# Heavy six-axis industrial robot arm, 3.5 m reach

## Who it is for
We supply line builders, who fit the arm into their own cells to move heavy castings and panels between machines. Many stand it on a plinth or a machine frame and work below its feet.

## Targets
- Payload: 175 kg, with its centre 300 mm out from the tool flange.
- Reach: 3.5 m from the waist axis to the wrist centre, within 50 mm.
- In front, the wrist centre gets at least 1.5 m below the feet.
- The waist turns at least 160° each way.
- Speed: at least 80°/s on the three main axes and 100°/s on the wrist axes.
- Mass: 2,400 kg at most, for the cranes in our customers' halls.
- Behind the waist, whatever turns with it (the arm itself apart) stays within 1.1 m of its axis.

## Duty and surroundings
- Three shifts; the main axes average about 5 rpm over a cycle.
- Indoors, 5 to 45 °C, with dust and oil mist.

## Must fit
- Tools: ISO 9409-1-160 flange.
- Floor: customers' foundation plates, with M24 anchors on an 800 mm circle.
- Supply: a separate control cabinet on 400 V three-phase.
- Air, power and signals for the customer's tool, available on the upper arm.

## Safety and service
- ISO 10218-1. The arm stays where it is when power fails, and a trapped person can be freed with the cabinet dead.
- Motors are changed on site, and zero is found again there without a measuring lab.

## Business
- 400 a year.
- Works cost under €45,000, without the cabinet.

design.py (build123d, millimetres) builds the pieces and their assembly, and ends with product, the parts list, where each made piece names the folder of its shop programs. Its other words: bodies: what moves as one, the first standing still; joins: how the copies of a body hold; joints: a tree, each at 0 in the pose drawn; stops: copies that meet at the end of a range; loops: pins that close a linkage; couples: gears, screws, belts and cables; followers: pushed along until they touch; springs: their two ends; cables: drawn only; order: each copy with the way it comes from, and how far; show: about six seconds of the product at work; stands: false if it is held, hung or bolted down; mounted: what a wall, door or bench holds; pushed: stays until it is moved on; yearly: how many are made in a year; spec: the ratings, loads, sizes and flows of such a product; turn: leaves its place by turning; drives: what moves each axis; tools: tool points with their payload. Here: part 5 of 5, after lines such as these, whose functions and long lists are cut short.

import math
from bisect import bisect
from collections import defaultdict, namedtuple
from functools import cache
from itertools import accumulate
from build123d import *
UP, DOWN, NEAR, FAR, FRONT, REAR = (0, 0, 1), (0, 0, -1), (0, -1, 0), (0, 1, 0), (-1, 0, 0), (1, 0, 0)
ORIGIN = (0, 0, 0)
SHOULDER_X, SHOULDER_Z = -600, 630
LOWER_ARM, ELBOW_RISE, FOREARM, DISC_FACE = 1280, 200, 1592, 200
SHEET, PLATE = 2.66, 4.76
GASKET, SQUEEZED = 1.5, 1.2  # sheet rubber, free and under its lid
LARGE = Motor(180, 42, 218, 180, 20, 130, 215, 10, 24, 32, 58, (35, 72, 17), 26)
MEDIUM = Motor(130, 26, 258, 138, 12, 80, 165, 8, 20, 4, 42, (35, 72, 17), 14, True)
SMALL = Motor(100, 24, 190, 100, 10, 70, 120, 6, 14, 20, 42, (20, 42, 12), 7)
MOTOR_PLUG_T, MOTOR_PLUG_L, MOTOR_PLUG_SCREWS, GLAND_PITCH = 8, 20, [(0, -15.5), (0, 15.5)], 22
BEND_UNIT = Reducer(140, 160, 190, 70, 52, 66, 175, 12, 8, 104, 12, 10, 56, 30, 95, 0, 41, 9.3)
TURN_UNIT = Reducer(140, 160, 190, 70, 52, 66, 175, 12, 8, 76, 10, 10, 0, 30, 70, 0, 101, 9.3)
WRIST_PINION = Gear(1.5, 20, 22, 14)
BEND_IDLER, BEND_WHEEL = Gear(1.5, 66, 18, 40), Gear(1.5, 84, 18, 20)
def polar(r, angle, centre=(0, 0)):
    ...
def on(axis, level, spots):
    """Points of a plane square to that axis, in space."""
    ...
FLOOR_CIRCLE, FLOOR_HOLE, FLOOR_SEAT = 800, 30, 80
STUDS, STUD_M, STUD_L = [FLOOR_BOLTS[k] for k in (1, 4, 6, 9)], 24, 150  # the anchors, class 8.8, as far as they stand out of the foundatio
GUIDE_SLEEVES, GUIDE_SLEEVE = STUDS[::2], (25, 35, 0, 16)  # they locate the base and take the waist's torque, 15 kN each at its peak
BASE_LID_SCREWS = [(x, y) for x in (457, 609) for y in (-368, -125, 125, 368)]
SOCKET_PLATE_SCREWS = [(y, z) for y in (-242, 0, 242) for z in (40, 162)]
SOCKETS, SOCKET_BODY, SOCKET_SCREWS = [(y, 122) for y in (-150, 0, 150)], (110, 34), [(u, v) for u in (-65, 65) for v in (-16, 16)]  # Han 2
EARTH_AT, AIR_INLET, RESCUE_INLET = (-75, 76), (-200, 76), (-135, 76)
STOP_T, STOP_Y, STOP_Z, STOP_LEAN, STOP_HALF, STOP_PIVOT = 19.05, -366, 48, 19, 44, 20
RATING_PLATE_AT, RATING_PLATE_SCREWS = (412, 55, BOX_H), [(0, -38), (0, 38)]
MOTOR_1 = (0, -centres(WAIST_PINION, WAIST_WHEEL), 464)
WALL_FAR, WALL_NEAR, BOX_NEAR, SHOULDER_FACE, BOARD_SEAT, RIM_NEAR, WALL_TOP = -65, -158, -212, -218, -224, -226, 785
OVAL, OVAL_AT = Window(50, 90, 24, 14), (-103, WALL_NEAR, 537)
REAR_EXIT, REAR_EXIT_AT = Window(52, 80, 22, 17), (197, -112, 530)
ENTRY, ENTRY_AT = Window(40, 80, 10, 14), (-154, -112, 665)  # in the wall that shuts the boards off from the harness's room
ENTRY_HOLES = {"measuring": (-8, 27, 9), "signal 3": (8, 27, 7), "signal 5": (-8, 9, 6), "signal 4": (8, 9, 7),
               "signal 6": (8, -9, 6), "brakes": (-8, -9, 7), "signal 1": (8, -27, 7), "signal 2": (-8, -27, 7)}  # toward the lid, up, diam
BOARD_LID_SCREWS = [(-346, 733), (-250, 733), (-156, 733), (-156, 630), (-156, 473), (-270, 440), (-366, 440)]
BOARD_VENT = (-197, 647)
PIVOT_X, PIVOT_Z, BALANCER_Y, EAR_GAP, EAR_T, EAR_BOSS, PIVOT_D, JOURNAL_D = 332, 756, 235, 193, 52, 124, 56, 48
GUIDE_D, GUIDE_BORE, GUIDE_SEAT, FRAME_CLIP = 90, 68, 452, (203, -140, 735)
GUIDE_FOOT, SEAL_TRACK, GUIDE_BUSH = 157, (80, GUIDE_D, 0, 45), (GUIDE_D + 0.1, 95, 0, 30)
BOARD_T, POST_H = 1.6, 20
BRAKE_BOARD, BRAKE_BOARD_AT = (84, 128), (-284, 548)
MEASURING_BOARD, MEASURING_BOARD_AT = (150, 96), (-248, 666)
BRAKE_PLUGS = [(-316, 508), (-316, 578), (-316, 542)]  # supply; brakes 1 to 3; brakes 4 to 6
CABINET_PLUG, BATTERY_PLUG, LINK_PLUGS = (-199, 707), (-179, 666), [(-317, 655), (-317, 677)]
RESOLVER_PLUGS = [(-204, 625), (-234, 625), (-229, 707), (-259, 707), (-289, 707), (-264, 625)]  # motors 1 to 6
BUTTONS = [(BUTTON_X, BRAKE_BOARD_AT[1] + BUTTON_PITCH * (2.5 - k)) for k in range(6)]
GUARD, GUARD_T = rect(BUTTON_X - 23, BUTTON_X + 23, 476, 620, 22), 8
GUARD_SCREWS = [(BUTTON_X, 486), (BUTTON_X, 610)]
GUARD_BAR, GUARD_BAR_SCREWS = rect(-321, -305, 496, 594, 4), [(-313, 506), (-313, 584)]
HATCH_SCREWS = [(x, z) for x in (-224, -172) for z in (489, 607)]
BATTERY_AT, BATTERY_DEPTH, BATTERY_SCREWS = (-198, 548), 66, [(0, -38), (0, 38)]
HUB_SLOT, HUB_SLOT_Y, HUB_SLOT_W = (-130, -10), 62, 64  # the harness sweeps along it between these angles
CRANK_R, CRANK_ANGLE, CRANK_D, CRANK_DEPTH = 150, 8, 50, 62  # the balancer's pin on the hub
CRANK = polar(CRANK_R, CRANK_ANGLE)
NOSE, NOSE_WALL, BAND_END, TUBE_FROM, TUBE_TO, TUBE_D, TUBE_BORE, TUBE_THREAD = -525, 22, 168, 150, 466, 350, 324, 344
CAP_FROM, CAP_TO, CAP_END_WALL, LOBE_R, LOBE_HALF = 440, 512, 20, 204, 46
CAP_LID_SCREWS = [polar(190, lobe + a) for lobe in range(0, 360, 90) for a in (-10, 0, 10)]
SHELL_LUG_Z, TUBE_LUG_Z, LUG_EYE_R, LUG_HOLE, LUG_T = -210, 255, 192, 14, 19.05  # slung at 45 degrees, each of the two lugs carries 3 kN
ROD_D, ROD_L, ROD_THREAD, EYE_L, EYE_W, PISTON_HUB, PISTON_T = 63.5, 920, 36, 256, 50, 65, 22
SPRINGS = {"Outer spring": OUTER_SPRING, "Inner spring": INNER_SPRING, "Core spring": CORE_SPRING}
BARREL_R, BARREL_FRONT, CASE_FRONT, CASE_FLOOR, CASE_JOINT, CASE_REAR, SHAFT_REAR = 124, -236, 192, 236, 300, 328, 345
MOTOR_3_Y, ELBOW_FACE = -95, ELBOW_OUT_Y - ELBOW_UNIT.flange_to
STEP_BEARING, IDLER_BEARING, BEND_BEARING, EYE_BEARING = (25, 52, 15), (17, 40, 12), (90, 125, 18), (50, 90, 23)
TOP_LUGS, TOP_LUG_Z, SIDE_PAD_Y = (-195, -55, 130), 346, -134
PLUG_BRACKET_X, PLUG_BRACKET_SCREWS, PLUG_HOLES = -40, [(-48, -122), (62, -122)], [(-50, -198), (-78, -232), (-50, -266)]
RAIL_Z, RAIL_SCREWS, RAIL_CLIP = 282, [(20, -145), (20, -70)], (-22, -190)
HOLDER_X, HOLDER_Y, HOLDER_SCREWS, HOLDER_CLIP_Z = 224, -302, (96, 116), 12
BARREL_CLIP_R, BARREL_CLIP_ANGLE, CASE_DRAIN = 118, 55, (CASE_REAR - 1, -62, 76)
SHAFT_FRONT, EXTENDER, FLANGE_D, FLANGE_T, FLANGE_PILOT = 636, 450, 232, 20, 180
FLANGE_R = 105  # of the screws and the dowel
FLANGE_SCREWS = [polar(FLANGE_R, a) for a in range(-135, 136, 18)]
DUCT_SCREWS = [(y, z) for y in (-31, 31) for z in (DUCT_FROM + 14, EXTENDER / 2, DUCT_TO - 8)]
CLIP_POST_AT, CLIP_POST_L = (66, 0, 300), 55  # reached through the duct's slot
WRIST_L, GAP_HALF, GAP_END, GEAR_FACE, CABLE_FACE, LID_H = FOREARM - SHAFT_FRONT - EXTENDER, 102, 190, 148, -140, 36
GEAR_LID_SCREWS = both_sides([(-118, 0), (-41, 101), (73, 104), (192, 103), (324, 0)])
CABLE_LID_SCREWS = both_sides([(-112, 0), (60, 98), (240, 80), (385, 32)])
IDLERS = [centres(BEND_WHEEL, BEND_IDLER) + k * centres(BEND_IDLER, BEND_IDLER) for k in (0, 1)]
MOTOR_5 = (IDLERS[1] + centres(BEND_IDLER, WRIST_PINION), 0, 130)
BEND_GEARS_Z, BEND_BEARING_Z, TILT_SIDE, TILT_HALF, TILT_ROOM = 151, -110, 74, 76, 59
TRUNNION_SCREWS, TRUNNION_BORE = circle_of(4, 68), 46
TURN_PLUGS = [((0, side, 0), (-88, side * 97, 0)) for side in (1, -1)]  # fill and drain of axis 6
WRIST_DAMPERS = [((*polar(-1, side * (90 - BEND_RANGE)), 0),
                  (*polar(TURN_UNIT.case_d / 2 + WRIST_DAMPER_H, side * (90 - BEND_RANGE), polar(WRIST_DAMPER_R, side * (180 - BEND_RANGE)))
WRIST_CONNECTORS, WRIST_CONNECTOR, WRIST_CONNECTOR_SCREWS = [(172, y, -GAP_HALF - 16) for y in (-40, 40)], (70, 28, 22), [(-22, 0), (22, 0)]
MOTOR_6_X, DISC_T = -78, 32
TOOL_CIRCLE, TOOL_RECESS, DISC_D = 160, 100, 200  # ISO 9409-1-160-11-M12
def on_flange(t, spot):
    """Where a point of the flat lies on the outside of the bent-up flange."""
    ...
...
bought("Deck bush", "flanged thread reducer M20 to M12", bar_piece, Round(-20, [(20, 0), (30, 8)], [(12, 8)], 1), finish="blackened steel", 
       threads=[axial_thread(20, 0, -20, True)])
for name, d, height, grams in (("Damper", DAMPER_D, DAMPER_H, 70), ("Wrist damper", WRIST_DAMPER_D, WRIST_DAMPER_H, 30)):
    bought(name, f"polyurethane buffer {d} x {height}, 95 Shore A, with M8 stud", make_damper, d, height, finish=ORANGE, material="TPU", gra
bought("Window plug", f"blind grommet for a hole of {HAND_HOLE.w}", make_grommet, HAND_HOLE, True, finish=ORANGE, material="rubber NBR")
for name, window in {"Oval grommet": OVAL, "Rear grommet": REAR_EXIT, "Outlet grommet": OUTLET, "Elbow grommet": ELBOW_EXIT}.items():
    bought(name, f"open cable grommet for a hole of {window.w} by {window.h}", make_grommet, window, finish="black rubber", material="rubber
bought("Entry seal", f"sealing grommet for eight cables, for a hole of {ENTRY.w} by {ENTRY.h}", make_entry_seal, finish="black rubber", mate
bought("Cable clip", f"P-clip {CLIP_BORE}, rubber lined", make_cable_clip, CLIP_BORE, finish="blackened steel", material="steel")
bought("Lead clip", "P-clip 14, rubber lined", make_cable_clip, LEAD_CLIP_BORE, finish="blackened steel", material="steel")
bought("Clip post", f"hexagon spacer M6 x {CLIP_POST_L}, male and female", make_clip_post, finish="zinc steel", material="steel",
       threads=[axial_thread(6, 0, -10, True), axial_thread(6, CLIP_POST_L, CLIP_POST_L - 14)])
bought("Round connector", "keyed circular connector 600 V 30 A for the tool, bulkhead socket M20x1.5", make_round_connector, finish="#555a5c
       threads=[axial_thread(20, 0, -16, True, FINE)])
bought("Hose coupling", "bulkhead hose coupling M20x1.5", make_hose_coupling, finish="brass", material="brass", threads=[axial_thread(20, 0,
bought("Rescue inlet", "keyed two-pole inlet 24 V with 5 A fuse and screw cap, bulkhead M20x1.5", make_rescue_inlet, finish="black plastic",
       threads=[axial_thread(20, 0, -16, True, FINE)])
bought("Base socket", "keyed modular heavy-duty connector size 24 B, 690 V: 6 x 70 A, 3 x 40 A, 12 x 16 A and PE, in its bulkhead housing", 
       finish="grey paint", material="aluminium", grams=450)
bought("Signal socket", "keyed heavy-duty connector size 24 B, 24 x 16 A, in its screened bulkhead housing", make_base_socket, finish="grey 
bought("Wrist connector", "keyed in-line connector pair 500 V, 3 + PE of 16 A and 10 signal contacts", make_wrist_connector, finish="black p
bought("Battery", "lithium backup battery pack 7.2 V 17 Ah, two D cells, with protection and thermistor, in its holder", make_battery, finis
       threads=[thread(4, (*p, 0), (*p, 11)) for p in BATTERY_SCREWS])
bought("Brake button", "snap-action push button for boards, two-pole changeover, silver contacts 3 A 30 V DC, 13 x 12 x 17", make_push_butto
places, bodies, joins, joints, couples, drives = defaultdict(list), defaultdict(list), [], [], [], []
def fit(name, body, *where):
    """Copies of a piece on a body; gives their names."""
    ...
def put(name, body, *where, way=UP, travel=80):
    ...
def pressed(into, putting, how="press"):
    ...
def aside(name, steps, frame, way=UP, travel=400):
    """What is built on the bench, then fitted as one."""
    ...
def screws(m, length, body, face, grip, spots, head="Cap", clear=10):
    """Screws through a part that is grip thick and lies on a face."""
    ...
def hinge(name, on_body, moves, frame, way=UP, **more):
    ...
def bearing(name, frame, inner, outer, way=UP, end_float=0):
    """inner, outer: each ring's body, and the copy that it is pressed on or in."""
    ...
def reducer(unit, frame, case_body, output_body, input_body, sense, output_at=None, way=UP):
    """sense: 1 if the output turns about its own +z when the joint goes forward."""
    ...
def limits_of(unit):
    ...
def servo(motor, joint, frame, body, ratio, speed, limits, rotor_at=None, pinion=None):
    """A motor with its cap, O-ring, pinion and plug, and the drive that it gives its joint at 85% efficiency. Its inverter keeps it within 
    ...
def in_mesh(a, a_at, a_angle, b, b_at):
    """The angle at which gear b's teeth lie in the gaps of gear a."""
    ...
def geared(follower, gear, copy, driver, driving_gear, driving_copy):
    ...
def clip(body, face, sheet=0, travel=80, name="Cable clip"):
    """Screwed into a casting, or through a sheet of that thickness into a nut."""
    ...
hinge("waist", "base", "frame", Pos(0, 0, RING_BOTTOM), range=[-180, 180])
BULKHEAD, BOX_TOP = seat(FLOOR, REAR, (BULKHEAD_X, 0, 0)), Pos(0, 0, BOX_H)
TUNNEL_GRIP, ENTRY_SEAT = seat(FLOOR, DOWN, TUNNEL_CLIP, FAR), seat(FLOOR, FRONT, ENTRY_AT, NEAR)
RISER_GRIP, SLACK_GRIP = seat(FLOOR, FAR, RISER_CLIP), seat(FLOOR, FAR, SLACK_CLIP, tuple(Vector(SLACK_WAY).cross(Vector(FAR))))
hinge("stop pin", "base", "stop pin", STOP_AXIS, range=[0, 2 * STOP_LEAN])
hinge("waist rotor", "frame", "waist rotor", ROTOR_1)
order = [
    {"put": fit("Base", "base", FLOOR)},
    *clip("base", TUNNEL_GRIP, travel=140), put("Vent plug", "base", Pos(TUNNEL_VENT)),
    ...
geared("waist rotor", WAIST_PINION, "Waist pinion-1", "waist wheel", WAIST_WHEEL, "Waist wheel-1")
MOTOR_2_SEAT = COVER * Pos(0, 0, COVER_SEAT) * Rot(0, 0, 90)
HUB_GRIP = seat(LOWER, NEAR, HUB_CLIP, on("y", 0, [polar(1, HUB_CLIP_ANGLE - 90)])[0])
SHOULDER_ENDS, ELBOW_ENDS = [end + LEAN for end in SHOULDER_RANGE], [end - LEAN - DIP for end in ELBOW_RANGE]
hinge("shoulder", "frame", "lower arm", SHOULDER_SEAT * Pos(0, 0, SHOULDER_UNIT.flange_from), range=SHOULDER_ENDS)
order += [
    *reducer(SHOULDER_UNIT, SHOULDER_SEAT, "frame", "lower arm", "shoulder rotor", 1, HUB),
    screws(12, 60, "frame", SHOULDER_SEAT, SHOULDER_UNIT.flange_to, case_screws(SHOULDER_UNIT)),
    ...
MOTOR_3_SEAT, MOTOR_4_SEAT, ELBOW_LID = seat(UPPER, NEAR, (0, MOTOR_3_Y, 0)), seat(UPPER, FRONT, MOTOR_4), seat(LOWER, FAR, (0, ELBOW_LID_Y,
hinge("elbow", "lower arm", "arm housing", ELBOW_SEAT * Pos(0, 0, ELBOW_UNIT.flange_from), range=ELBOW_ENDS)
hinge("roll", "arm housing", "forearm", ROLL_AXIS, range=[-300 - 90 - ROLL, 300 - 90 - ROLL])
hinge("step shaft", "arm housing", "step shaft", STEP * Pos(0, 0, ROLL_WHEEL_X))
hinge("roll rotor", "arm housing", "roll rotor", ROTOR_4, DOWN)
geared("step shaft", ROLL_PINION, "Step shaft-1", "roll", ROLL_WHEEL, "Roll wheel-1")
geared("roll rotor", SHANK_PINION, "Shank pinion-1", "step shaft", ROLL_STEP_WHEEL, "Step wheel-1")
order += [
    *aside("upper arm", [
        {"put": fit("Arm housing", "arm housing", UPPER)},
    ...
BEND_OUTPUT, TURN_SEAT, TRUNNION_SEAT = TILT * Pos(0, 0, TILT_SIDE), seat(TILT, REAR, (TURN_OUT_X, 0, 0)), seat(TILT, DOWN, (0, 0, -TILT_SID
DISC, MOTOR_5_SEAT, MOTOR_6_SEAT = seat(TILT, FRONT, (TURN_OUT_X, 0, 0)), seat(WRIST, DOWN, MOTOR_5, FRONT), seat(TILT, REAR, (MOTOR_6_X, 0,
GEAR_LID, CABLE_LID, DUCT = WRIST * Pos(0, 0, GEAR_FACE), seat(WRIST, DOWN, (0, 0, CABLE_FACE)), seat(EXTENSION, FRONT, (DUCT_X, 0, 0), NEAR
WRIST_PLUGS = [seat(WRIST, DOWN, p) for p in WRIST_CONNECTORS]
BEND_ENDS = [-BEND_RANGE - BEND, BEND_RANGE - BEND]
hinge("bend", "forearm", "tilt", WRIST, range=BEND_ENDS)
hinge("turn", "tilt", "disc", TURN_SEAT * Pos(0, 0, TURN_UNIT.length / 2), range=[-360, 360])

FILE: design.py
wrist = [
    {"put": fit("Wrist fork", "forearm", WRIST)},
    pressed("Wrist fork-1", put("Dowel", "forearm", seat(WRIST, REAR, (WRIST_L - 12, 0, FLANGE_R)))),
    *[put("Wrist damper", "forearm", seat(WRIST, way, p)) for way, p in WRIST_DAMPERS],
    *aside("axis 6", [
        {"put": fit("Tilt housing", "tilt", TILT)}, *[put("Oil plug", "tilt", seat(TILT, way, p)) for way, p in TURN_PLUGS],
        *reducer(TURN_UNIT, TURN_SEAT, "tilt", "disc", "turn rotor", 1, way=DOWN),
        screws(8, 25, "tilt", DISC, -TURN_UNIT.flange_from, case_screws(TURN_UNIT)),
        put("Tool disc", "disc", DISC), screws(10, 35, "disc", DISC, 12, output_screws(TURN_UNIT)),
        *servo(SMALL, "turn", MOTOR_6_SEAT, "tilt", TURN_UNIT.ratio, 190, limits_of(TURN_UNIT), seat(TILT, REAR, (MOTOR_6_X, 0, 0)))], WRIST, FRONT),
    *reducer(BEND_UNIT, WRIST * Pos(0, 0, TILT_SIDE), "forearm", "tilt", "bend wheel", 1, BEND_OUTPUT),
    screws(8, 25, "forearm", WRIST, TILT_SIDE + BEND_UNIT.flange_to, case_screws(BEND_UNIT)),
    put("Bonded seal", "tilt", *[BEND_OUTPUT * Pos(*p, BEND_UNIT.grip) for p in output_screws(BEND_UNIT)]),
    screws(10, 70, "tilt", BEND_OUTPUT, BEND_UNIT.grip + 1.5, output_screws(BEND_UNIT)),
    *aside("cable side bearing", [{"put": fit("Trunnion", "tilt", TRUNNION_SEAT)},
                                  bearing("Bend bearing", seat(WRIST, DOWN, (0, 0, BEND_BEARING_Z)), ("tilt", "Trunnion-1"), ("forearm", None), DOWN)], TRUNNION_SEAT),
    screws(8, 60, "tilt", TRUNNION_SEAT, 47, TRUNNION_SCREWS),
    pressed("Bend reducer input-1", put("Bend wheel", "bend wheel", WRIST * Pos(0, 0, BEND_GEARS_Z))),
]
driver, driver_at, angle = ("bend wheel", BEND_WHEEL, "Bend wheel-1"), ORIGIN, 0
for n, x in enumerate(IDLERS, 1):
    angle = in_mesh(driver[1], driver_at, angle, BEND_IDLER, (x, 0))
    idler, stub = (f"idler {n}", BEND_IDLER, f"Bend idler-{n}"), GEAR_LID * Pos(x, 0) * Rot(0, 0, angle)
    hinge(idler[0], "forearm", idler[0], stub * Pos(0, 0, 12))
    geared(*idler, *driver)
    wrist += [put("Idler stub", "forearm", stub),
              *aside(f"idler gear {n}", [{"put": fit("Bend idler", idler[0], stub * Pos(0, 0, BEND_GEARS_Z - GEAR_FACE))},
                                         bearing("Idler bearing", stub * Pos(0, 0, 6), ("forearm", f"Idler stub-{n}"), idler[::2])], stub),
              put("Idler washer", "forearm", stub * Pos(0, 0, 18)), screws(8, 40, "forearm", stub, 20, [(0, 0)], "Button")]
    driver, driver_at = idler, (x, 0)
ROTOR_5 = seat(WRIST, DOWN, MOTOR_5, (*polar(1, in_mesh(BEND_IDLER, driver_at, angle, WRIST_PINION, MOTOR_5)), 0))
hinge("bend rotor", "forearm", "bend rotor", ROTOR_5, DOWN)
geared("bend rotor", WRIST_PINION, "Wrist pinion-1", *driver)
wrist += [
    *servo(SMALL, "bend", MOTOR_5_SEAT, "forearm", BEND_UNIT.ratio * BEND_WHEEL.teeth / WRIST_PINION.teeth, 120, limits_of(BEND_UNIT), ROTOR_5, "Wrist pinion"),
    put("Wrist connector", "forearm", *WRIST_PLUGS), *[screws(4, 30, "forearm", plug, WRIST_CONNECTOR[2], WRIST_CONNECTOR_SCREWS) for plug in WRIST_PLUGS],
    put("Wrist gear cover", "forearm", GEAR_LID), screws(6, 25, "forearm", GEAR_LID, 14, GEAR_LID_SCREWS), put("Oil plug", "forearm", GEAR_LID * Pos(WRIST_PLUG)),
    put("Wrist cable cover", "forearm", CABLE_LID), screws(6, 25, "forearm", CABLE_LID, 14, CABLE_LID_SCREWS),
]
CLIP_POST = seat(EXTENSION, FRONT, CLIP_POST_AT)
FOREARM_GRIP = CLIP_POST * Pos(0, 0, CLIP_POST_L)
FLANGE_QUARTERS = [FLANGE_SCREWS[k:k + 4] for k in range(0, len(FLANGE_SCREWS), 4)]
order += [
    *aside("arm extension", [{"put": fit("Extender", "forearm", EXTENSION)}, pressed("Extender-1", put("Dowel", "forearm", seat(EXTENSION, DOWN, (FLANGE_R, 0, 12)))),
                             put("Clip post", "forearm", CLIP_POST, travel=200),
                             put("Lead clip", "forearm", FOREARM_GRIP, way=NEAR, travel=200), screws(6, 12, "forearm", FOREARM_GRIP, CLIP_T, [(0, 0)], "Button", 120)], FORE),
    *[screws(12, 40, "forearm", seat(EXTENSION, DOWN), FLANGE_T, spots) for spots in FLANGE_QUARTERS],
    *aside("wrist", wrist, FORE),
    *[screws(12, 40, "forearm", seat(EXTENSION, DOWN, (0, 0, EXTENDER)), FLANGE_T, spots) for spots in FLANGE_QUARTERS],
    put("Duct cover", "forearm", DUCT), screws(6, 16, "forearm", DUCT, 6, DUCT_SCREWS),
]

# ---------------------------------------------------------------- balancer
EYE, CRANK_SEAT = seat(BALANCER, FAR, (0, 0, EYE_Z), UP), seat(LOWER, FAR, (CRANK[0], CRANK_FACE, CRANK[1]))
CAP_END = BALANCER * Pos(0, 0, CAP_TO)
PIVOT_SPAN, PIVOT_RISE = math.hypot(PIVOT_X - SHOULDER_X, PIVOT_Z - SHOULDER_Z), math.atan2(PIVOT_Z - SHOULDER_Z, PIVOT_X - SHOULDER_X)
ROCKED = math.atan2(PIVOT_Z - CRANK_AT[2], PIVOT_X - CRANK_AT[0]) - PIVOT_RISE
hinge("balancer", "frame", "balancer", BALANCER, FAR, range=[round(math.degrees(ROCKED + side * math.asin(CRANK_R / PIVOT_SPAN)) + 0.3 * side, 1) for side in (-1, 1)])
STROKE = [EYE_Z + EYE_L - NOSE - ROD_BUSH.start, round(PIVOT_SPAN + CRANK_R + EYE_Z)]
joints.append({"name": "piston", "type": "slide", "on": "balancer", "moves": "piston", "at": point(BALANCER, (0, 0, NOSE)), "axis": direction(BALANCER, DOWN), "range": STROKE})
joints.append({"name": "spring guide", "type": "slide", "on": "piston", "moves": "spring guide", "at": point(BALANCER, (0, 0, SPRING_MIDDLE)), "axis": direction(BALANCER),
               "range": [end / 2 for end in STROKE]})
couples.append({"follows": "spring guide", "drive": "piston", "ratio": 0.5, "between": ["Spring guide-1", "Piston-1"]})  # the two like packs share the stroke


def spring_pack(k):
    (_, start), _ = PACKS[k]
    return [put(name, "balancer", BALANCER * Pos(0, 0, start + coil.step), travel=750) for name, coil in SPRINGS.items()]


# The cylinder is closed in a press, and a jack screwed to the cap holds the rod out until its eye is pinned; the order leaves both tools out
order += [
    *aside("balancing cylinder", [
        {"put": fit("Balancer shell", "balancer", BALANCER)},
        pressed("Balancer shell-1", put("Rod bush", "balancer", BALANCER * Pos(0, 0, NOSE), way=DOWN)),
        *[pressed("Balancer shell-1", put("Pivot bush", "balancer", seat(BALANCER, way) * Pos(0, 0, EAR_GAP - 3))) for way in (NEAR, FAR)],
        *spring_pack(0), put("Spring guide", "spring guide", BALANCER * Pos(0, 0, SPRING_MIDDLE), travel=300), *spring_pack(1),
        *aside("piston and rod", [{"put": fit("Piston rod", "piston", BALANCER * Pos(0, 0, EYE_Z + EYE_L))}, put("Piston", "piston", BALANCER * Pos(0, 0, PISTON_Z)),
                                  screws(20, 80, "piston", BALANCER, PISTON_Z + 46, [(0, 0)])], BALANCER, UP, 1100),
        *aside("eye", [{"put": fit("Rod eye", "piston", EYE)},
                       bearing("Eye bearing", EYE * Pos(0, 0, -EYE_BEARING[2] / 2), ("lower arm", None), ("piston", "Rod eye-1")),
                       pressed("Rod eye-1", put("Retaining ring", "piston", EYE * Pos(0, 0, EYE_BEARING[2] / 2)), "snap"),
                       *[pressed("Rod eye-1", put(name, "piston", seat(EYE, way) * Pos(0, 0, -23), way=DOWN)) for name, way in (("Inner eye seal", UP), ("Outer eye seal", DOWN))],
                       put("Grease nipple", "piston", seat(EYE, FRONT, EYE_NIPPLE))], BALANCER, DOWN),
        put(bought("Set screw", "ISO4026 M8x10", make_set_screw, 8, 10), "piston", EYE * Pos(ROD_LOCK, 0, ROD_THREAD / 2 + 10), travel=20),
        *aside("welded tube", [{"put": fit("Balancer tube", "balancer", BALANCER)},
                               pressed("Balancer tube-1", put("Tube lug", "balancer", seat(BALANCER, NEAR, (0, LUG_T / 2, 0)), way=FRONT), "weld")], BALANCER, UP, 350),
        put("Balancer cap", "balancer", BALANCER),
        put("Balancer lid", "balancer", CAP_END), screws(10, 25, "balancer", CAP_END, PLATE, CAP_LID_SCREWS),
        put("Crank spacer", "lower arm", CRANK_SEAT, way=DOWN)], BALANCER, UP, 1200),
    *[pressed("Frame-1", put("Pivot pin", "frame", seat(FLOOR, way, (PIVOT_X, y, PIVOT_Z)), travel=100)) for way, y in EAR_FACES],
    *[put("Grease nipple", "frame", seat(FLOOR, way, (PIVOT_X, y, PIVOT_Z)) * Pos(0, 0, PIVOT_PIN.outer[-1][1])) for way, y in EAR_FACES],
    put("Crank pin", "lower arm", CRANK_SEAT, travel=140), screws(16, 140, "lower arm", CRANK_SEAT, CRANK_PIN.outer[-1][1], [(0, 0)]),
]

# ---------------------------------------------------------------- boards, brackets, sockets and floor bolts
BOARD_FACE = seat(FLOOR, NEAR, (0, BOARD_SEAT - SQUEEZED, 0))
LID_FACE, OVER_GASKET = BOARD_FACE * Pos(0, 0, PLATE), BOARD_FACE * Pos(0, 0, PLATE + SQUEEZED)
BOARD_BACK, HATCH_BACK = seat(BOARD_FACE, DOWN, (0, 0, -POST_H)), seat(OVER_GASKET, DOWN, (*BATTERY_AT, 0))
BRACKET, RAIL, HOLDER = seat(UPPER, NEAR, (PLUG_BRACKET_X, MOTOR_3_Y, 0)), seat(UPPER, NEAR, (0, SIDE_PAD_Y, RAIL_Z), DOWN), seat(UPPER, NEAR, (HOLDER_X, HOLDER_Y, 0))
PLUGS = [seat(BRACKET, FRONT, on_flange(PLATE, p)) for p in PLUG_HOLES]
RAIL_GRIP, HOLDER_GRIP = seat(RAIL, FRONT, on_flange(SHEET, RAIL_CLIP), NEAR), seat(HOLDER, UP, (0, HOLDER_CLIP_Z, PLATE), NEAR)
FRAME_GRIP, EARTH_STUD = seat(FLOOR, REAR, FRAME_CLIP), seat(BULKHEAD, DOWN, (*EARTH_AT, 0))
BARREL_GRIP = seat(UPPER, FRONT, BARREL_CLIP, (0, *polar(1, BARREL_CLIP_ANGLE)))
order += [
    put("Lid gasket", "frame", seat(FLOOR, NEAR, (0, BOARD_SEAT, 0))),

    *aside("board set", [
        {"put": fit("Board lid", "frame", BOARD_FACE)},
        put("Board post", "frame", *[BOARD_FACE * Pos(*p, -POST_H) for p in BOARD_POSTS], way=DOWN), screws(3, 8, "frame", BOARD_FACE, PLATE, BOARD_POSTS),
        *aside("brake release", [{"put": fit("Brake board", "frame", BOARD_FACE * Pos(*BRAKE_BOARD_AT, -POST_H - BOARD_T))},
                                 pressed("Brake board-1", put("Brake button", "frame", *[BOARD_FACE * Pos(*p, -POST_H) for p in BUTTONS]), "solder")], BOARD_BACK),
        put("Measuring board", "frame", BOARD_FACE * Pos(*MEASURING_BOARD_AT, -POST_H - BOARD_T), way=DOWN),
        screws(3, 8, "frame", BOARD_BACK, BOARD_T, [(u, -v) for u, v in BOARD_POSTS]),
        put("Button membrane", "frame", LID_FACE), put("Button guard", "frame", OVER_GASKET), screws(4, 16, "frame", OVER_GASKET, GUARD_T, GUARD_SCREWS, "Button"),
        put("Guard bar", "frame", LID_FACE), screws(4, 16, "frame", LID_FACE, GUARD_T, GUARD_BAR_SCREWS, "Button"),
        put("Vent plug", "frame", LID_FACE * Pos(*BOARD_VENT))], BOARD_FACE),
    screws(6, 16, "frame", BOARD_FACE, PLATE, BOARD_LID_SCREWS),
    put("Hatch gasket", "frame", LID_FACE),
    *aside("backup battery", [{"put": fit("Battery hatch", "frame", OVER_GASKET)}, put("Battery", "frame", HATCH_BACK),
                              screws(4, 12, "frame", OVER_GASKET * Pos(*BATTERY_AT), SHEET, BATTERY_SCREWS)], BOARD_FACE),
    screws(4, 8, "frame", OVER_GASKET, SHEET, HATCH_SCREWS),
    put("Plug bracket", "arm housing", BRACKET), screws(8, 20, "arm housing", BRACKET, PLATE, PLUG_BRACKET_SCREWS),
    put("Round connector", "arm housing", *PLUGS[::2]), put("Hose coupling", "arm housing", PLUGS[1]),
    put("Bulkhead nut", "arm housing", *[seat(plug, DOWN, (0, 0, -PLATE)) for plug in PLUGS], travel=35),
    put("Cable rail", "arm housing", RAIL), screws(6, 12, "arm housing", RAIL, SHEET, RAIL_SCREWS, "Button"),
    put("Cable holder", "arm housing", HOLDER), screws(6, 12, "arm housing", HOLDER, PLATE, [(0, z) for z in HOLDER_SCREWS]),
    *clip("arm housing", BARREL_GRIP), *clip("arm housing", RAIL_GRIP, SHEET), *clip("arm housing", HOLDER_GRIP, PLATE, name="Lead clip"), *clip("frame", FRAME_GRIP),
    *aside("sockets", [
        {"put": fit("Socket plate", "base", BULKHEAD)},
        screws(6, 16, "base", BULKHEAD, PLATE, [EARTH_AT], "Button"), put("Earth lug", "base", EARTH_STUD), put("Stop nut", "base", EARTH_STUD * Pos(0, 0, 1)),
        put("Hose coupling", "base", BULKHEAD * Pos(*AIR_INLET, PLATE)), put("Bulkhead nut", "base", seat(BULKHEAD, DOWN, (*AIR_INLET, 0))),
        put("Rescue inlet", "base", BULKHEAD * Pos(*RESCUE_INLET, PLATE)), put("Bulkhead nut", "base", seat(BULKHEAD, DOWN, (*RESCUE_INLET, 0))),
        put("Base socket", "base", *[BULKHEAD * Pos(*p, PLATE) for p in SOCKETS[:2]]), put("Signal socket", "base", BULKHEAD * Pos(*SOCKETS[2], PLATE)),
        screws(4, 8, "base", BULKHEAD, PLATE + 4, [(y + u, z + v) for y, z in SOCKETS for u, v in SOCKET_SCREWS], "Button")], BULKHEAD),
    screws(6, 12, "base", BULKHEAD, PLATE, SOCKET_PLATE_SCREWS, "Button"),
    put("Base lid", "base", BOX_TOP), screws(6, 12, "base", BOX_TOP, SHEET, BASE_LID_SCREWS, "Button"),
    put("Rating plate", "base", Pos(RATING_PLATE_AT)), screws(4, 8, "base", Pos(RATING_PLATE_AT), SHEET, RATING_PLATE_SCREWS, "Button"),
    put("Guide sleeve", "base", *[Pos(*p) for p in GUIDE_SLEEVES], way=DOWN),
    put("Floor stud", "base", *[Pos(*p, STUD_L) for p in STUDS], travel=STUD_L),
    put("Floor washer", "base", *[Pos(*p, FLOOR_SEAT) for p in STUDS]),
    put("Floor nut", "base", *[Pos(*p, FLOOR_SEAT + 10) for p in STUDS]),
]


# ================================================================ harness
BLACK, RED = "black rubber", "#dd5222 plastic"
GRIP, LEAD_GRIP = clip_eye(CLIP_BORE), clip_eye(LEAD_CLIP_BORE)


def stations(body, frame, *spots):
    """Points (x, y, z) or (x, y, z, way) of a cable's path."""
    return [(body, Vector(point(frame, spot[:3])), Vector(direction(frame, spot[3])) if spot[3:] else None) for spot in spots]


def headed(path):
    """A point without a way of its own takes the mean of the chords before and after it."""
    chords = [Vector(), *((b[1] - a[1]).normalized() for a, b in zip(path, path[1:])), Vector()]
    return [(body, p, (before + after).normalized() if way is None else way) for (body, p, way), before, after in zip(path, chords, chords[1:])]


def lane(path, u, v=0, across=UP):
    """One cable of a bundle, at u, v in its section; u starts along `across`, and the section follows the path without twist."""
    path, shifted = headed(path), []
    last = path[0][2]
    across = (Vector(across) - last * last.dot(Vector(across))).normalized()
    for body, p, way in path:
        across, last = across - (last + way) * (across.dot(way) / (1 + last.dot(way))), way
        shifted.append((body, p + across * u + way.cross(across) * v, way))
    return shifted


def cable(d, finish, *paths):
    return {"d": d, "finish": finish, "through": [[body, [round(v, 1) for v in p], [round(v, 3) for v in way]] for body, p, way in headed(sum(paths, []))]}


def to_gland(body, frame, motor, k):
    """Into the power (0) or the signal (1) gland of a motor's plug."""
    return stations(body, frame * motor_socket(motor).location, (GLAND_PITCH * (k - 0.5), 0, MOTOR_PLUG_L, DOWN))


def at_board(spot, way=FAR):
    return stations("frame", FLOOR, (spot[0], BOARD_SEAT - SQUEEZED + POST_H + BOARD_T, spot[1], way))


def through_entry(name, way):
    u, v, _ = ENTRY_HOLES[name]
    return stations("frame", ENTRY_SEAT, *[(u, v, z, way) for z in (-ENTRY.wall - 3, 3)[::way[2]]])


def from_socket(k, u, v=0):
    return stations("base", BULKHEAD, (SOCKETS[k][0] + u, SOCKETS[k][1] + v, PLATE - 22, DOWN))


# The trunk: eleven leads in one bundle, as far as the clip on the rail. It is clamped on both sides of each joint:
#   Waist: 800 lie free between the clips under the tunnel and over the guide, so +-180 degrees twist it by 225 a metre; its leads are made for 360.
#   Shoulder: the clip in the hub stands by the axis, and the bundle sweeps along the hub's slot. Of its 800 between the clips no angle needs more than 740.
#   Elbow: it leaves on the axis, so its loop to the barrel keeps its length and turns with the housing; the 1300 inside the lower arm take the twist.
#   Roll: the wrist's four leads are clamped on the holder and on a post in the extender, which holds them off the bore and takes all pull off their connectors.
#   The 1800 between the two, in a braided wear sleeve, take +-300 degrees at 170 a metre.
UNDER_BASE = (stations("base", FLOOR, (430, 0, 94, FRONT)) + stations("base", TUNNEL_GRIP, (*GRIP, NEAR))
              + stations("base", FLOOR, (115, 0, 62, FRONT), (0, 0, GUIDE_FOOT + 10, UP))
              + stations("frame", FLOOR, (0, -6, 455, (0, -0.08, 1))) + stations("frame", RISER_GRIP, (*GRIP, NEAR)))
IN_WALL = stations("frame", FLOOR, (12, -86, 655, (0.35, -0.75, 0.55)), (74, -119, 671, (0.95, -0.1, -0.3)))
OVER_FRAME = (stations("frame", FLOOR, (120, -114, 600, (0.25, 0, -1)), (190, *REAR_EXIT_AT[1:], REAR), (262, -110, 610, UP)) + stations("frame", FRAME_GRIP, (*GRIP, FAR))
              + stations("frame", FLOOR, (200, -95, 845), (114, -70, 897), (25, -48, 860), (-16, -42, 790)) + stations("frame", SLACK_GRIP, (*GRIP, FAR))
              + stations("frame", FLOOR, (-185, -12, 600), (-305, 36, 500)))
UP_THE_ARM = (stations("lower arm", LOWER, *on("y", HUB_SLOT_Y - 2, [polar(200, HUB_SLOT[1])]), (38, 96, -62)) + stations("lower arm", HUB_GRIP, (*GRIP, FAR))
              + stations("lower arm", LOWER, (-95, 130, 230), (-85, 110, 430), (-40, 190, 700), (0, 255, 950), (0, 274, LOWER_ARM - 75, UP), (0, ELBOW_LID_Y + 12, LOWER_ARM, FAR)))
ROUND_THE_ELBOW = (stations("arm housing", UPPER, (-70, 435, 38), (-205, 410, 120), (-262, 255, 205)) + stations("arm housing", BARREL_GRIP, (*GRIP, NEAR))
                   + stations("arm housing", UPPER, (-256, -15, 342, NEAR)) + stations("arm housing", RAIL_GRIP, (*GRIP, FAR)))
TRUNK = UNDER_BASE + IN_WALL + OVER_FRAME + UP_THE_ARM + ROUND_THE_ELBOW
# Motor 3's power lead is the bundle's core; the others lie round it at these angles. Four end in the frame, and four from the measuring board take their places.
BUNDLE_R = 15.5
BUNDLE = {"air": 0, "tool power": 43, "tool signal": -43, "power 4": 77, "measuring": 111, "power 1": 151, "power 2": 197, "brakes": 233, "power 5": 258, "power 6": 282,
          "signal 4": 111, "signal 3": 151, "signal 5": 197, "signal 6": 233}


def in_trunk(name, start=0, end=None):
    return lane(TRUNK, *(polar(BUNDLE_R, BUNDLE[name]) if name in BUNDLE else (0, 0)))[start:end]


def to_frame(name):
    return in_trunk(name, end=len(UNDER_BASE))


def from_board(name, plug):
    return at_board(plug) + through_entry(name, DOWN) + stations("frame", FLOOR, (-10, -126, 685 + ENTRY_HOLES[name][1], REAR)) + in_trunk(name, len(UNDER_BASE) + 1)


OVAL_X = OVAL_AT[0]
TO_MOTOR_1 = stations("frame", FLOOR, (OVAL_X, -152, 562, NEAR), (-134, -232, 550), (-184, -268, 606, UP))
TO_MOTOR_2 = stations("frame", FLOOR, (OVAL_X, -152, 520, NEAR), (-135, -262, 514), (-205, -350, 478), (-300, -405, 418), (-431, -453, 394), (-551, -464, 426))


def to_deck_motor(path, frame, k):
    return lane(path, 6 - 11 * k, across=REAR) + to_gland("frame", frame, LARGE, k)


def to_bracket(k, end, *spots):
    """From the rail forward, down and into a socket for the tool."""
    return stations("arm housing", UPPER, *spots) + stations("arm housing", PLUGS[k], (0, 0, end, DOWN))


TO_MOTOR_3 = stations("arm housing", UPPER, (-222, -240, 262), (-208, -280, 150), (-186, -291, 50))
TO_MOTOR_4 = stations("arm housing", UPPER, (-212, -255, 282), (-165, -340, 205), (-85, -358, 160, REAR))
TO_WRIST = (stations("arm housing", UPPER, (-198, -236, 272), (-170, -282, 160), (-105, -341, 55), (40, -348, -12)) + stations("arm housing", HOLDER_GRIP, (*LEAD_GRIP, FAR))
            + stations("arm housing", UPPER, (350, -265, 30), (415, -90, 150), (SHAFT_REAR, 0, ELBOW_RISE, FRONT))
            + stations("forearm", FOREARM_GRIP, (*LEAD_GRIP, NEAR)) + stations("forearm", WRIST, (WRIST_L + 20, 8, -4)))


def at_wrist_plug(n, k, end):
    length, _, height = WRIST_CONNECTOR
    return stations("forearm", WRIST_PLUGS[n], (end * length / 2, 6 - 12 * k, height / 2, FRONT))


def to_wrist(n, k):
    """Through the liner, along the hollow forearm and under motor 5 to its connector."""
    y = WRIST_CONNECTORS[n][1] + 12 * k - 6
    return lane(TO_WRIST, 6 * k - 3, 6 * n - 3, REAR) + stations("forearm", WRIST, (410, 0.8 * y, -42), (330, y, -94), (260, y, -122)) + at_wrist_plug(n, k, 1)


def to_motor_5(k):
    y = 22 - 10 * k
    return (at_wrist_plug(0, k, -1) + stations("forearm", WRIST, (103 + 11 * k, -11, -130, FAR), (136, y, -130, REAR), (290, y - 17, -112), (354, y - 17, -94), (377, y - 17, -65, UP))
            + to_gland("forearm", MOTOR_5_SEAT, SMALL, 1 - k))


def to_motor_6(k):
    """Under the cable cover, then through the trunnion."""
    side = 2 * k - 1
    return (at_wrist_plug(1, k, -1) + stations("forearm", WRIST, (82, 26 + 7 * side, -149), (22, 8 * side, -156, FRONT))
            + stations("tilt", TILT, (-10, 8 * side, -122, UP), (-12, 8 * side, -82, UP), (16, 14 * side, -55, (1, 0.5 * side, 0)), (76, 48 * side, -53, (1, 0.3 * side, 0)),
                       (99, 54 * side, -76, DOWN), (95, 32 * side, -97, (0, -side, 0))) + to_gland("tilt", MOTOR_6_SEAT, SMALL, 1 - k))


# Rails, from the controller's cabinet through the three base sockets; its stop button drops the drives' contactors and the release output, so that all brakes close.
#   Drives, 3 x 400 V from six inverters: 27 A held and 60 A peak on axes 1 to 3 (6 mm2), 10 and 24 A on axis 4 (2.5 mm2), 5 and 15 A on axes 5 and 6 (1 mm2), each with its earth core.
#   Socket 1: axes 1 and 2 on its 70 A poles, axis 5 and the brakes on 16 A. Socket 2: axis 3 on 70 A, axis 4 on 40 A, axis 6 and the tool's 16 A supply on 16 A.
#   Brakes, 24 V, each feed fused at 5 A: four cores to the brake board, whose pairs go on in the signal cables. The cabinet's release output opens all six.
#   The six buttons have a standing 24 V of their own, which no stop cuts; with the cabinet dead or unplugged, a battery on the base's rescue inlet feeds them.
#   Measuring, 24 V 0.3 A and RS-422, signal socket: to the measuring board, which excites and reads the six resolvers; the battery, 7.2 V, keeps its turn counters.
#   The cabinet's 24 V and the battery each come in through a resettable fuse on that board.
#   Each motor has its own power cable and signal cable (resolver, thermistor, brake), which end in its plug; those of axes 5 and 6 also part under the wrist's cover.
# The tool's supply, signals and air end on the bracket under the elbow. Straps, and the wear sleeves at the joints, aren't drawn
cables = [
    cable(5, "#7fa832 plastic", from_socket(1, 42), stations("base", FLOOR, (560, 20, 105), (580, -15, 80)), stations("base", EARTH_STUD, (24, 0, 3.4, FRONT))),  # earth
    cable(5, BLACK, from_socket(0, 46, -10), stations("base", FLOOR, (570, -120, 94)), stations("base", BULKHEAD, (*RESCUE_INLET, PLATE - CONNECTOR_TAIL, UP))),  # joins the brake cable
    cable(12, RED, from_socket(0, -36), to_frame("power 1"), stations("frame", FLOOR, (-32, -80, 626), (-98, -94, 612)), to_deck_motor(TO_MOTOR_1, Pos(MOTOR_1), 0)),
    cable(12, RED, from_socket(0, -16), to_frame("power 2"), stations("frame", FLOOR, (-38, -84, 616), (-118, -94, 564)), to_deck_motor(TO_MOTOR_2, MOTOR_2_SEAT, 0)),
    cable(7, BLACK, from_socket(0, 36), to_frame("brakes"), stations("frame", FLOOR, (-18, -88, 640)), through_entry("brakes", UP),
          stations("frame", FLOOR, (-250, -130, 590)), at_board(BRAKE_PLUGS[0], NEAR)),
    cable(9, BLACK, from_socket(2, -20), to_frame("measuring"), stations("frame", FLOOR, (-18, -76, 670)), through_entry("measuring", UP), at_board(CABINET_PLUG, NEAR)),
    *[cable(7, RED, at_board(RESOLVER_PLUGS[n]), through_entry(f"signal {n + 1}", DOWN), stations("frame", FLOOR, (OVAL_X - 2, -108 - 12 * n, 602, DOWN)), to_deck_motor(path, frame, 1))
      for n, (path, frame) in enumerate(((TO_MOTOR_1, Pos(MOTOR_1)), (TO_MOTOR_2, MOTOR_2_SEAT)))],
    *[cable(6, BLACK, at_board(a), stations("frame", FLOOR, (-300, y, (a[1] + b[1]) / 2, UP)), at_board(b, NEAR)) for a, b, y in zip(BRAKE_PLUGS[1:], LINK_PLUGS, (-160, -135))],
    cable(4, BLACK, stations("frame", HATCH_BACK, (0, -44, BATTERY_DEPTH - 8, NEAR)), stations("frame", FLOOR, (-186, -168, 636, UP)), at_board(BATTERY_PLUG, NEAR)),
    cable(13, RED, stations("base", BULKHEAD, (*AIR_INLET, PLATE - CONNECTOR_TAIL, DOWN)), in_trunk("air"),
          to_bracket(1, 50, (-256, -250, 240), (-330, -215, 80), (-352, -200, -60), (-325, -190, -175), (-233, -180, -232))),
    *[cable(9, BLACK, from_socket(k, 20), in_trunk(name), to_bracket(plug, CONNECTOR_L, (-256 - u, -222, 255), (-284 - u, -205, 130), (-300 - u, -170, -20), (-272 - u, -150, -150 - 4 * u)))
      for name, k, plug, u in (("tool power", 1, 0, 0), ("tool signal", 2, 2, 10))],
    *[cable(d, BLACK, start, lane(path, 11 * k - 5, across=REAR), to_gland("arm housing", frame, motor, k))
      for axis, path, frame, motor, power, u in ((3, TO_MOTOR_3, MOTOR_3_SEAT, LARGE, 12, -36), (4, TO_MOTOR_4, MOTOR_4_SEAT, MEDIUM, 9, -16))
      for k, (d, start) in enumerate(((power, from_socket(1, u) + in_trunk(f"power {axis}")), (7, from_board(f"signal {axis}", RESOLVER_PLUGS[axis - 1]))))],
    *[cable(6, BLACK, start, to_wrist(n, k)) for n in (0, 1)
      for k, start in enumerate((from_socket(n, 2) + in_trunk(f"power {n + 5}"), from_board(f"signal {n + 5}", RESOLVER_PLUGS[n + 4])))],
    *[cable(6, BLACK, lead(k)) for lead in (to_motor_5, to_motor_6) for k in (0, 1)],
]


def copies(name):
    maker, sizes = makers[name]
    piece = maker(*sizes)
    return [place * piece for place in places[name]]


if __name__ == "__main__":
    assembly = Compound(children=[
        *copies("Base"),  # Base
        *copies("Base lid"),  # Base lid
        *copies("Rating plate"),  # Rating plate
        *copies("Socket plate"),  # Socket plate
        *copies("Stop pin"),  # Stop pin
        *copies("Stop plate"),  # Stop plate
        *copies("Pointer"),  # Pointer
        *copies("Waist ring"),  # Waist ring
        *copies("Zero tab"),  # Zero tab
        *copies("Stop lug"),  # Stop lug
        *copies("Cable guide"),  # Cable guide
        *copies("Seal track"),  # Seal track
        *copies("Frame"),  # Frame
        *copies("Shoulder cover"),  # Shoulder cover
        *copies("Board lid"),  # Board lid
        *copies("Battery hatch"),  # Battery hatch
        *copies("Button guard"),  # Button guard
        *copies("Guard bar"),  # Guard bar
        *copies("Button membrane"),  # Button membrane
        *copies("Lid gasket"),  # Lid gasket
        *copies("Hatch gasket"),  # Hatch gasket
        *copies("Gauge cover"),  # Gauge cover
        *copies("Brake board"),  # Brake board
        *copies("Measuring board"),  # Measuring board
        *copies("Lower arm"),  # Lower arm
        *copies("Elbow lid"),  # Elbow lid
        *copies("Balancer shell"),  # Balancer shell
        *copies("Balancer tube"),  # Balancer tube
        *copies("Tube lug"),  # Tube lug
        *copies("Balancer cap"),  # Balancer cap
        *copies("Balancer lid"),  # Balancer lid
        *copies("Pivot bush"),  # Pivot bush
        *copies("Pivot pin"),  # Pivot pin
        *copies("Rod bush"),  # Rod bush
        *copies("Piston rod"),  # Piston rod
        *copies("Piston"),  # Piston
        *copies("Spring guide"),  # Spring guide
        *copies("Rod eye"),  # Rod eye
        *copies("Outer spring"),  # Outer spring
        *copies("Inner spring"),  # Inner spring
        *copies("Core spring"),  # Core spring
        *copies("Crank spacer"),  # Crank spacer
        *copies("Crank pin"),  # Crank pin
        *copies("Arm housing"),  # Arm housing
        *copies("Gear case cover"),  # Gear case cover
        *copies("Cable liner"),  # Cable liner
        *copies("Sync plate"),  # Sync plate
        *copies("Plug bracket"),  # Plug bracket
        *copies("Cable rail"),  # Cable rail
        *copies("Cable holder"),  # Cable holder
        *copies("Forearm shaft"),  # Forearm shaft
        *copies("Extender"),  # Extender
        *copies("Duct cover"),  # Duct cover
        *copies("Wrist fork"),  # Wrist fork
        *copies("Wrist gear cover"),  # Wrist gear cover
        *copies("Wrist cable cover"),  # Wrist cable cover
        *copies("Tilt housing"),  # Tilt housing
        *copies("Trunnion"),  # Trunnion
        *copies("Tool disc"),  # Tool disc
        *copies("Step shaft"),  # Step shaft
        *copies("Shank pinion"),  # Shank pinion
        *copies("Setting spindle"),  # Setting spindle
        *copies("Step sleeve"),  # Step sleeve
        *copies("Idler stub"),  # Idler stub
        *copies("Waist pinion"),  # Waist pinion
        *copies("Waist wheel"),  # Waist wheel
        *copies("Wrist pinion"),  # Wrist pinion
        *copies("Step wheel"),  # Step wheel
        *copies("Roll wheel"),  # Roll wheel
        *copies("Bend idler"),  # Bend idler
        *copies("Bend wheel"),  # Bend wheel
        *copies("Large motor cap"),  # Large motor cap
        *copies("Large motor housing"),  # Large motor housing
        *copies("Large motor plug"),  # Large motor plug
        *copies("Large motor stator"),  # Large motor stator
        *copies("Large motor rotor"),  # Large motor rotor
        *copies("Large motor bearing"),  # Large motor bearing
        *copies("Large motor brake"),  # Large motor brake
        *copies("Large motor resolver"),  # Large motor resolver
        *copies("Medium motor cap"),  # Medium motor cap
        *copies("Medium motor housing"),  # Medium motor housing
        *copies("Medium motor plug"),  # Medium motor plug
        *copies("Medium motor stator"),  # Medium motor stator
        *copies("Medium motor rotor"),  # Medium motor rotor
        *copies("Medium motor bearing"),  # Medium motor bearing
        *copies("Medium motor brake"),  # Medium motor brake
        *copies("Medium motor resolver"),  # Medium motor resolver
        *copies("Small motor cap"),  # Small motor cap
        *copies("Small motor housing"),  # Small motor housing
        *copies("Small motor plug"),  # Small motor plug
        *copies("Small motor stator"),  # Small motor stator
        *copies("Small motor rotor"),  # Small motor rotor
        *copies("Small motor bearing"),  # Small motor bearing
        *copies("Small motor brake"),  # Small motor brake
        *copies("Small motor resolver"),  # Small motor resolver
        *copies("Waist reducer case"),  # Waist reducer case
        *copies("Waist reducer output"),  # Waist reducer output
        *copies("Waist reducer input"),  # Waist reducer input
        *copies("Waist main bearing"),  # Waist main bearing
        *copies("Waist reducer seal"),  # Waist reducer seal
        *copies("Shoulder reducer case"),  # Shoulder reducer case
        *copies("Shoulder reducer output"),  # Shoulder reducer output
        *copies("Shoulder reducer input"),  # Shoulder reducer input
        *copies("Shoulder main bearing"),  # Shoulder main bearing
        *copies("Shoulder reducer seal"),  # Shoulder reducer seal
        *copies("Elbow reducer case"),  # Elbow reducer case
        *copies("Elbow reducer output"),  # Elbow reducer output
        *copies("Elbow reducer input"),  # Elbow reducer input
        *copies("Elbow main bearing"),  # Elbow main bearing
        *copies("Elbow reducer seal"),  # Elbow reducer seal
        *copies("Bend reducer case"),  # Bend reducer case

        *copies("Bend reducer output"),  # Bend reducer output
        *copies("Bend reducer input"),  # Bend reducer input
        *copies("Bend main bearing"),  # Bend main bearing
        *copies("Bend reducer seal"),  # Bend reducer seal
        *copies("Turn reducer case"),  # Turn reducer case
        *copies("Turn reducer output"),  # Turn reducer output
        *copies("Turn reducer input"),  # Turn reducer input
        *copies("Turn main bearing"),  # Turn main bearing
        *copies("Turn reducer seal"),  # Turn reducer seal
        *copies("Front bearing inner ring"),  # Front bearing inner ring
        *copies("Front bearing outer ring"),  # Front bearing outer ring
        *copies("Rear bearing inner ring"),  # Rear bearing inner ring
        *copies("Rear bearing outer ring"),  # Rear bearing outer ring
        *copies("Step bearing inner ring"),  # Step bearing inner ring
        *copies("Step bearing outer ring"),  # Step bearing outer ring
        *copies("Idler bearing inner ring"),  # Idler bearing inner ring
        *copies("Idler bearing outer ring"),  # Idler bearing outer ring
        *copies("Bend bearing inner ring"),  # Bend bearing inner ring
        *copies("Bend bearing outer ring"),  # Bend bearing outer ring
        *copies("Eye bearing inner ring"),  # Eye bearing inner ring
        *copies("Eye bearing outer ring"),  # Eye bearing outer ring
        *copies("Guide seal"),  # Guide seal
        *copies("Front seal"),  # Front seal
        *copies("Rear seal"),  # Rear seal
        *copies("Inner eye seal"),  # Inner eye seal
        *copies("Outer eye seal"),  # Outer eye seal
        *copies("Lock nut M105"),  # Lock nut M105
        *copies("Lock nut M125"),  # Lock nut M125
        *copies("Roll key"),  # Roll key
        *copies("Step key"),  # Step key
        *copies("Pinion key"),  # Pinion key
        *copies("Large motor O-ring"),  # Large motor O-ring
        *copies("Medium motor O-ring"),  # Medium motor O-ring
        *copies("Small motor O-ring"),  # Small motor O-ring
        *copies("Waist O-ring"),  # Waist O-ring
        *copies("Shoulder O-ring"),  # Shoulder O-ring
        *copies("Elbow O-ring"),  # Elbow O-ring
        *copies("Cover O-ring"),  # Cover O-ring
        *copies("Guide O-ring"),  # Guide O-ring
        *copies("Track O-ring"),  # Track O-ring
        *copies("Retaining ring"),  # Retaining ring
        *copies("Dowel"),  # Dowel
        *copies("Diamond pin"),  # Diamond pin
        *copies("Lug dowel"),  # Lug dowel
        *copies("Guide bush"),  # Guide bush
        *copies("Guide sleeve"),  # Guide sleeve
        *copies("Stop pivot"),  # Stop pivot
        *copies("Guide washer"),  # Guide washer
        *copies("Bonded seal"),  # Bonded seal
        *copies("Stop nut"),  # Stop nut
        *copies("Sealing nut"),  # Sealing nut
        *copies("Bulkhead nut"),  # Bulkhead nut
        *copies("Earth lug"),  # Earth lug
        *copies("Floor stud"),  # Floor stud
        *copies("Floor washer"),  # Floor washer
        *copies("Floor nut"),  # Floor nut
        *copies("Idler washer"),  # Idler washer
        *copies("Board post"),  # Board post
        *copies("Oil plug"),  # Oil plug
        *copies("Vent plug"),  # Vent plug
        *copies("Grease nipple"),  # Grease nipple
        *copies("Deck bush"),  # Deck bush
        *copies("Damper"),  # Damper
        *copies("Wrist damper"),  # Wrist damper
        *copies("Window plug"),  # Window plug
        *copies("Oval grommet"),  # Oval grommet
        *copies("Rear grommet"),  # Rear grommet
        *copies("Outlet grommet"),  # Outlet grommet
        *copies("Elbow grommet"),  # Elbow grommet
        *copies("Entry seal"),  # Entry seal
        *copies("Cable clip"),  # Cable clip
        *copies("Lead clip"),  # Lead clip
        *copies("Clip post"),  # Clip post
        *copies("Round connector"),  # Round connector
        *copies("Hose coupling"),  # Hose coupling
        *copies("Rescue inlet"),  # Rescue inlet
        *copies("Base socket"),  # Base socket
        *copies("Signal socket"),  # Signal socket
        *copies("Wrist connector"),  # Wrist connector
        *copies("Battery"),  # Battery
        *copies("Brake button"),  # Brake button
        *copies("Button screw M6x12"),  # Button screw M6x12
        *copies("Button screw M8x20"),  # Button screw M8x20
        *copies("Cap screw M12x40"),  # Cap screw M12x40
        *copies("Button screw M5x12"),  # Button screw M5x12
        *copies("Cap screw M16x60"),  # Cap screw M16x60
        *copies("Cap screw M16x160"),  # Cap screw M16x160
        *copies("Cap screw M6x10"),  # Cap screw M6x10
        *copies("Cap screw M5x20"),  # Cap screw M5x20
        *copies("Cap screw M4x16"),  # Cap screw M4x16
        *copies("Cap screw M10x35"),  # Cap screw M10x35
        *copies("Cap screw M12x60"),  # Cap screw M12x60
        *copies("Cap screw M16x180"),  # Cap screw M16x180
        *copies("Cap screw M8x30"),  # Cap screw M8x30
        *copies("Cap screw M8x25"),  # Cap screw M8x25
        *copies("Cap screw M6x20"),  # Cap screw M6x20
        *copies("Cap screw M10x70"),  # Cap screw M10x70
        *copies("Cap screw M8x60"),  # Cap screw M8x60
        *copies("Button screw M8x40"),  # Button screw M8x40
        *copies("Cap screw M4x30"),  # Cap screw M4x30
        *copies("Cap screw M6x25"),  # Cap screw M6x25
        *copies("Cap screw M6x16"),  # Cap screw M6x16
        *copies("Cap screw M20x80"),  # Cap screw M20x80
        *copies("Set screw"),  # Set screw
        *copies("Cap screw M10x25"),  # Cap screw M10x25
        *copies("Cap screw M16x140"),  # Cap screw M16x140
        *copies("Cap screw M3x8"),  # Cap screw M3x8
        *copies("Button screw M4x16"),  # Button screw M4x16
        *copies("Cap screw M4x12"),  # Cap screw M4x12
        *copies("Cap screw M4x8"),  # Cap screw M4x8
        *copies("Cap screw M8x20"),  # Cap screw M8x20
        *copies("Cap screw M6x12"),  # Cap screw M6x12
        *copies("Button screw M6x16"),  # Button screw M6x16
        *copies("Button screw M4x8"),  # Button screw M4x8
    ])

product = {
    "name": "Six-axis industrial robot, 3.5 m reach",
    "yearly": 400,
    "pieces": pieces,
    "bodies": dict(bodies),
    "joins": joins,
    "joints": joints,
    "couples": sorted(couples, key=lambda couple: not couple.get("unit")),
    "loops": [{"between": ["piston", "lower arm"], "at": CRANK_AT, "axis": FAR}],
    "stops": [{"joint": "stop pin", "at": at, "between": ["Stop pin-1", "Base-1"]} for at in (0, 2 * STOP_LEAN)]
    + [{"joint": "shoulder", "at": at, "between": [f"Damper-{n}", "Frame-1"]} for n, at in enumerate(SHOULDER_ENDS, 1)]
    + [{"joint": "elbow", "at": at, "between": ["Arm housing-1", f"Damper-{n}"]} for n, at in enumerate(ELBOW_ENDS, 3)]
    + [{"joint": "bend", "at": at, "between": ["Turn reducer case-1", f"Wrist damper-{n}"]} for n, at in enumerate(BEND_ENDS, 1)],
    "followers": [{"joint": "stop pin", "between": ["Stop pin-1", "Stop lug-1"], "pushed": True}],
    "springs": [{"copy": f"{name}-{n}", "from": [front, point(BALANCER, (0, 0, start + coil.step))], "to": [rear, point(BALANCER, (0, 0, end - coil.step))]}
                for n, ((front, start), (rear, end)) in enumerate(PACKS, 1) for name, coil in SPRINGS.items()],
    "drives": drives,
    # With 175 kg 300 off the disc, the balancer leaves the shoulder 7.1 kN m at the worst stretch, of its rated 7.9; the elbow bears 6.0 of its 6.8.
    "tools": [{"on": "Tool disc-1", "at": point(DISC, (0, 0, DISC_T)), "payload_kg": 175}],
    "cables": cables,
    "order": order,
    "show": [{"move": {"shoulder": 60, "elbow": -15, "roll": -135, "bend": -85}, "seconds": 1.5},
             {"move": {"shoulder": 78, "elbow": -18, "bend": -48, "turn": 90}, "seconds": 0.8},
             {"move": {"waist": 95, "shoulder": 40, "elbow": -50, "bend": -22, "turn": -100}, "seconds": 1.4},
             {"move": {"waist": -90, "shoulder": 65, "elbow": -40, "roll": 45, "bend": 45, "turn": 270}, "seconds": 2.2},
             {"move": {"waist": 0, "shoulder": 0, "elbow": 0, "roll": 0, "bend": 0, "turn": 0}, "seconds": 1.6}],
    "stands": False,
    # The studs and guide sleeves are set in the foundation and the base is lowered over them; the order puts them in last
    "mounted": ["Base-1", *[copy for copy in bodies["base"] if copy.startswith(("Floor stud", "Guide sleeve"))]],
    "spec": {"grams": 2175000, "volts": 400, "mates": [["Tool disc-1", f"PCD {TOOL_CIRCLE}"], ["Base-1", f"PCD {FLOOR_CIRCLE}"]]},
}
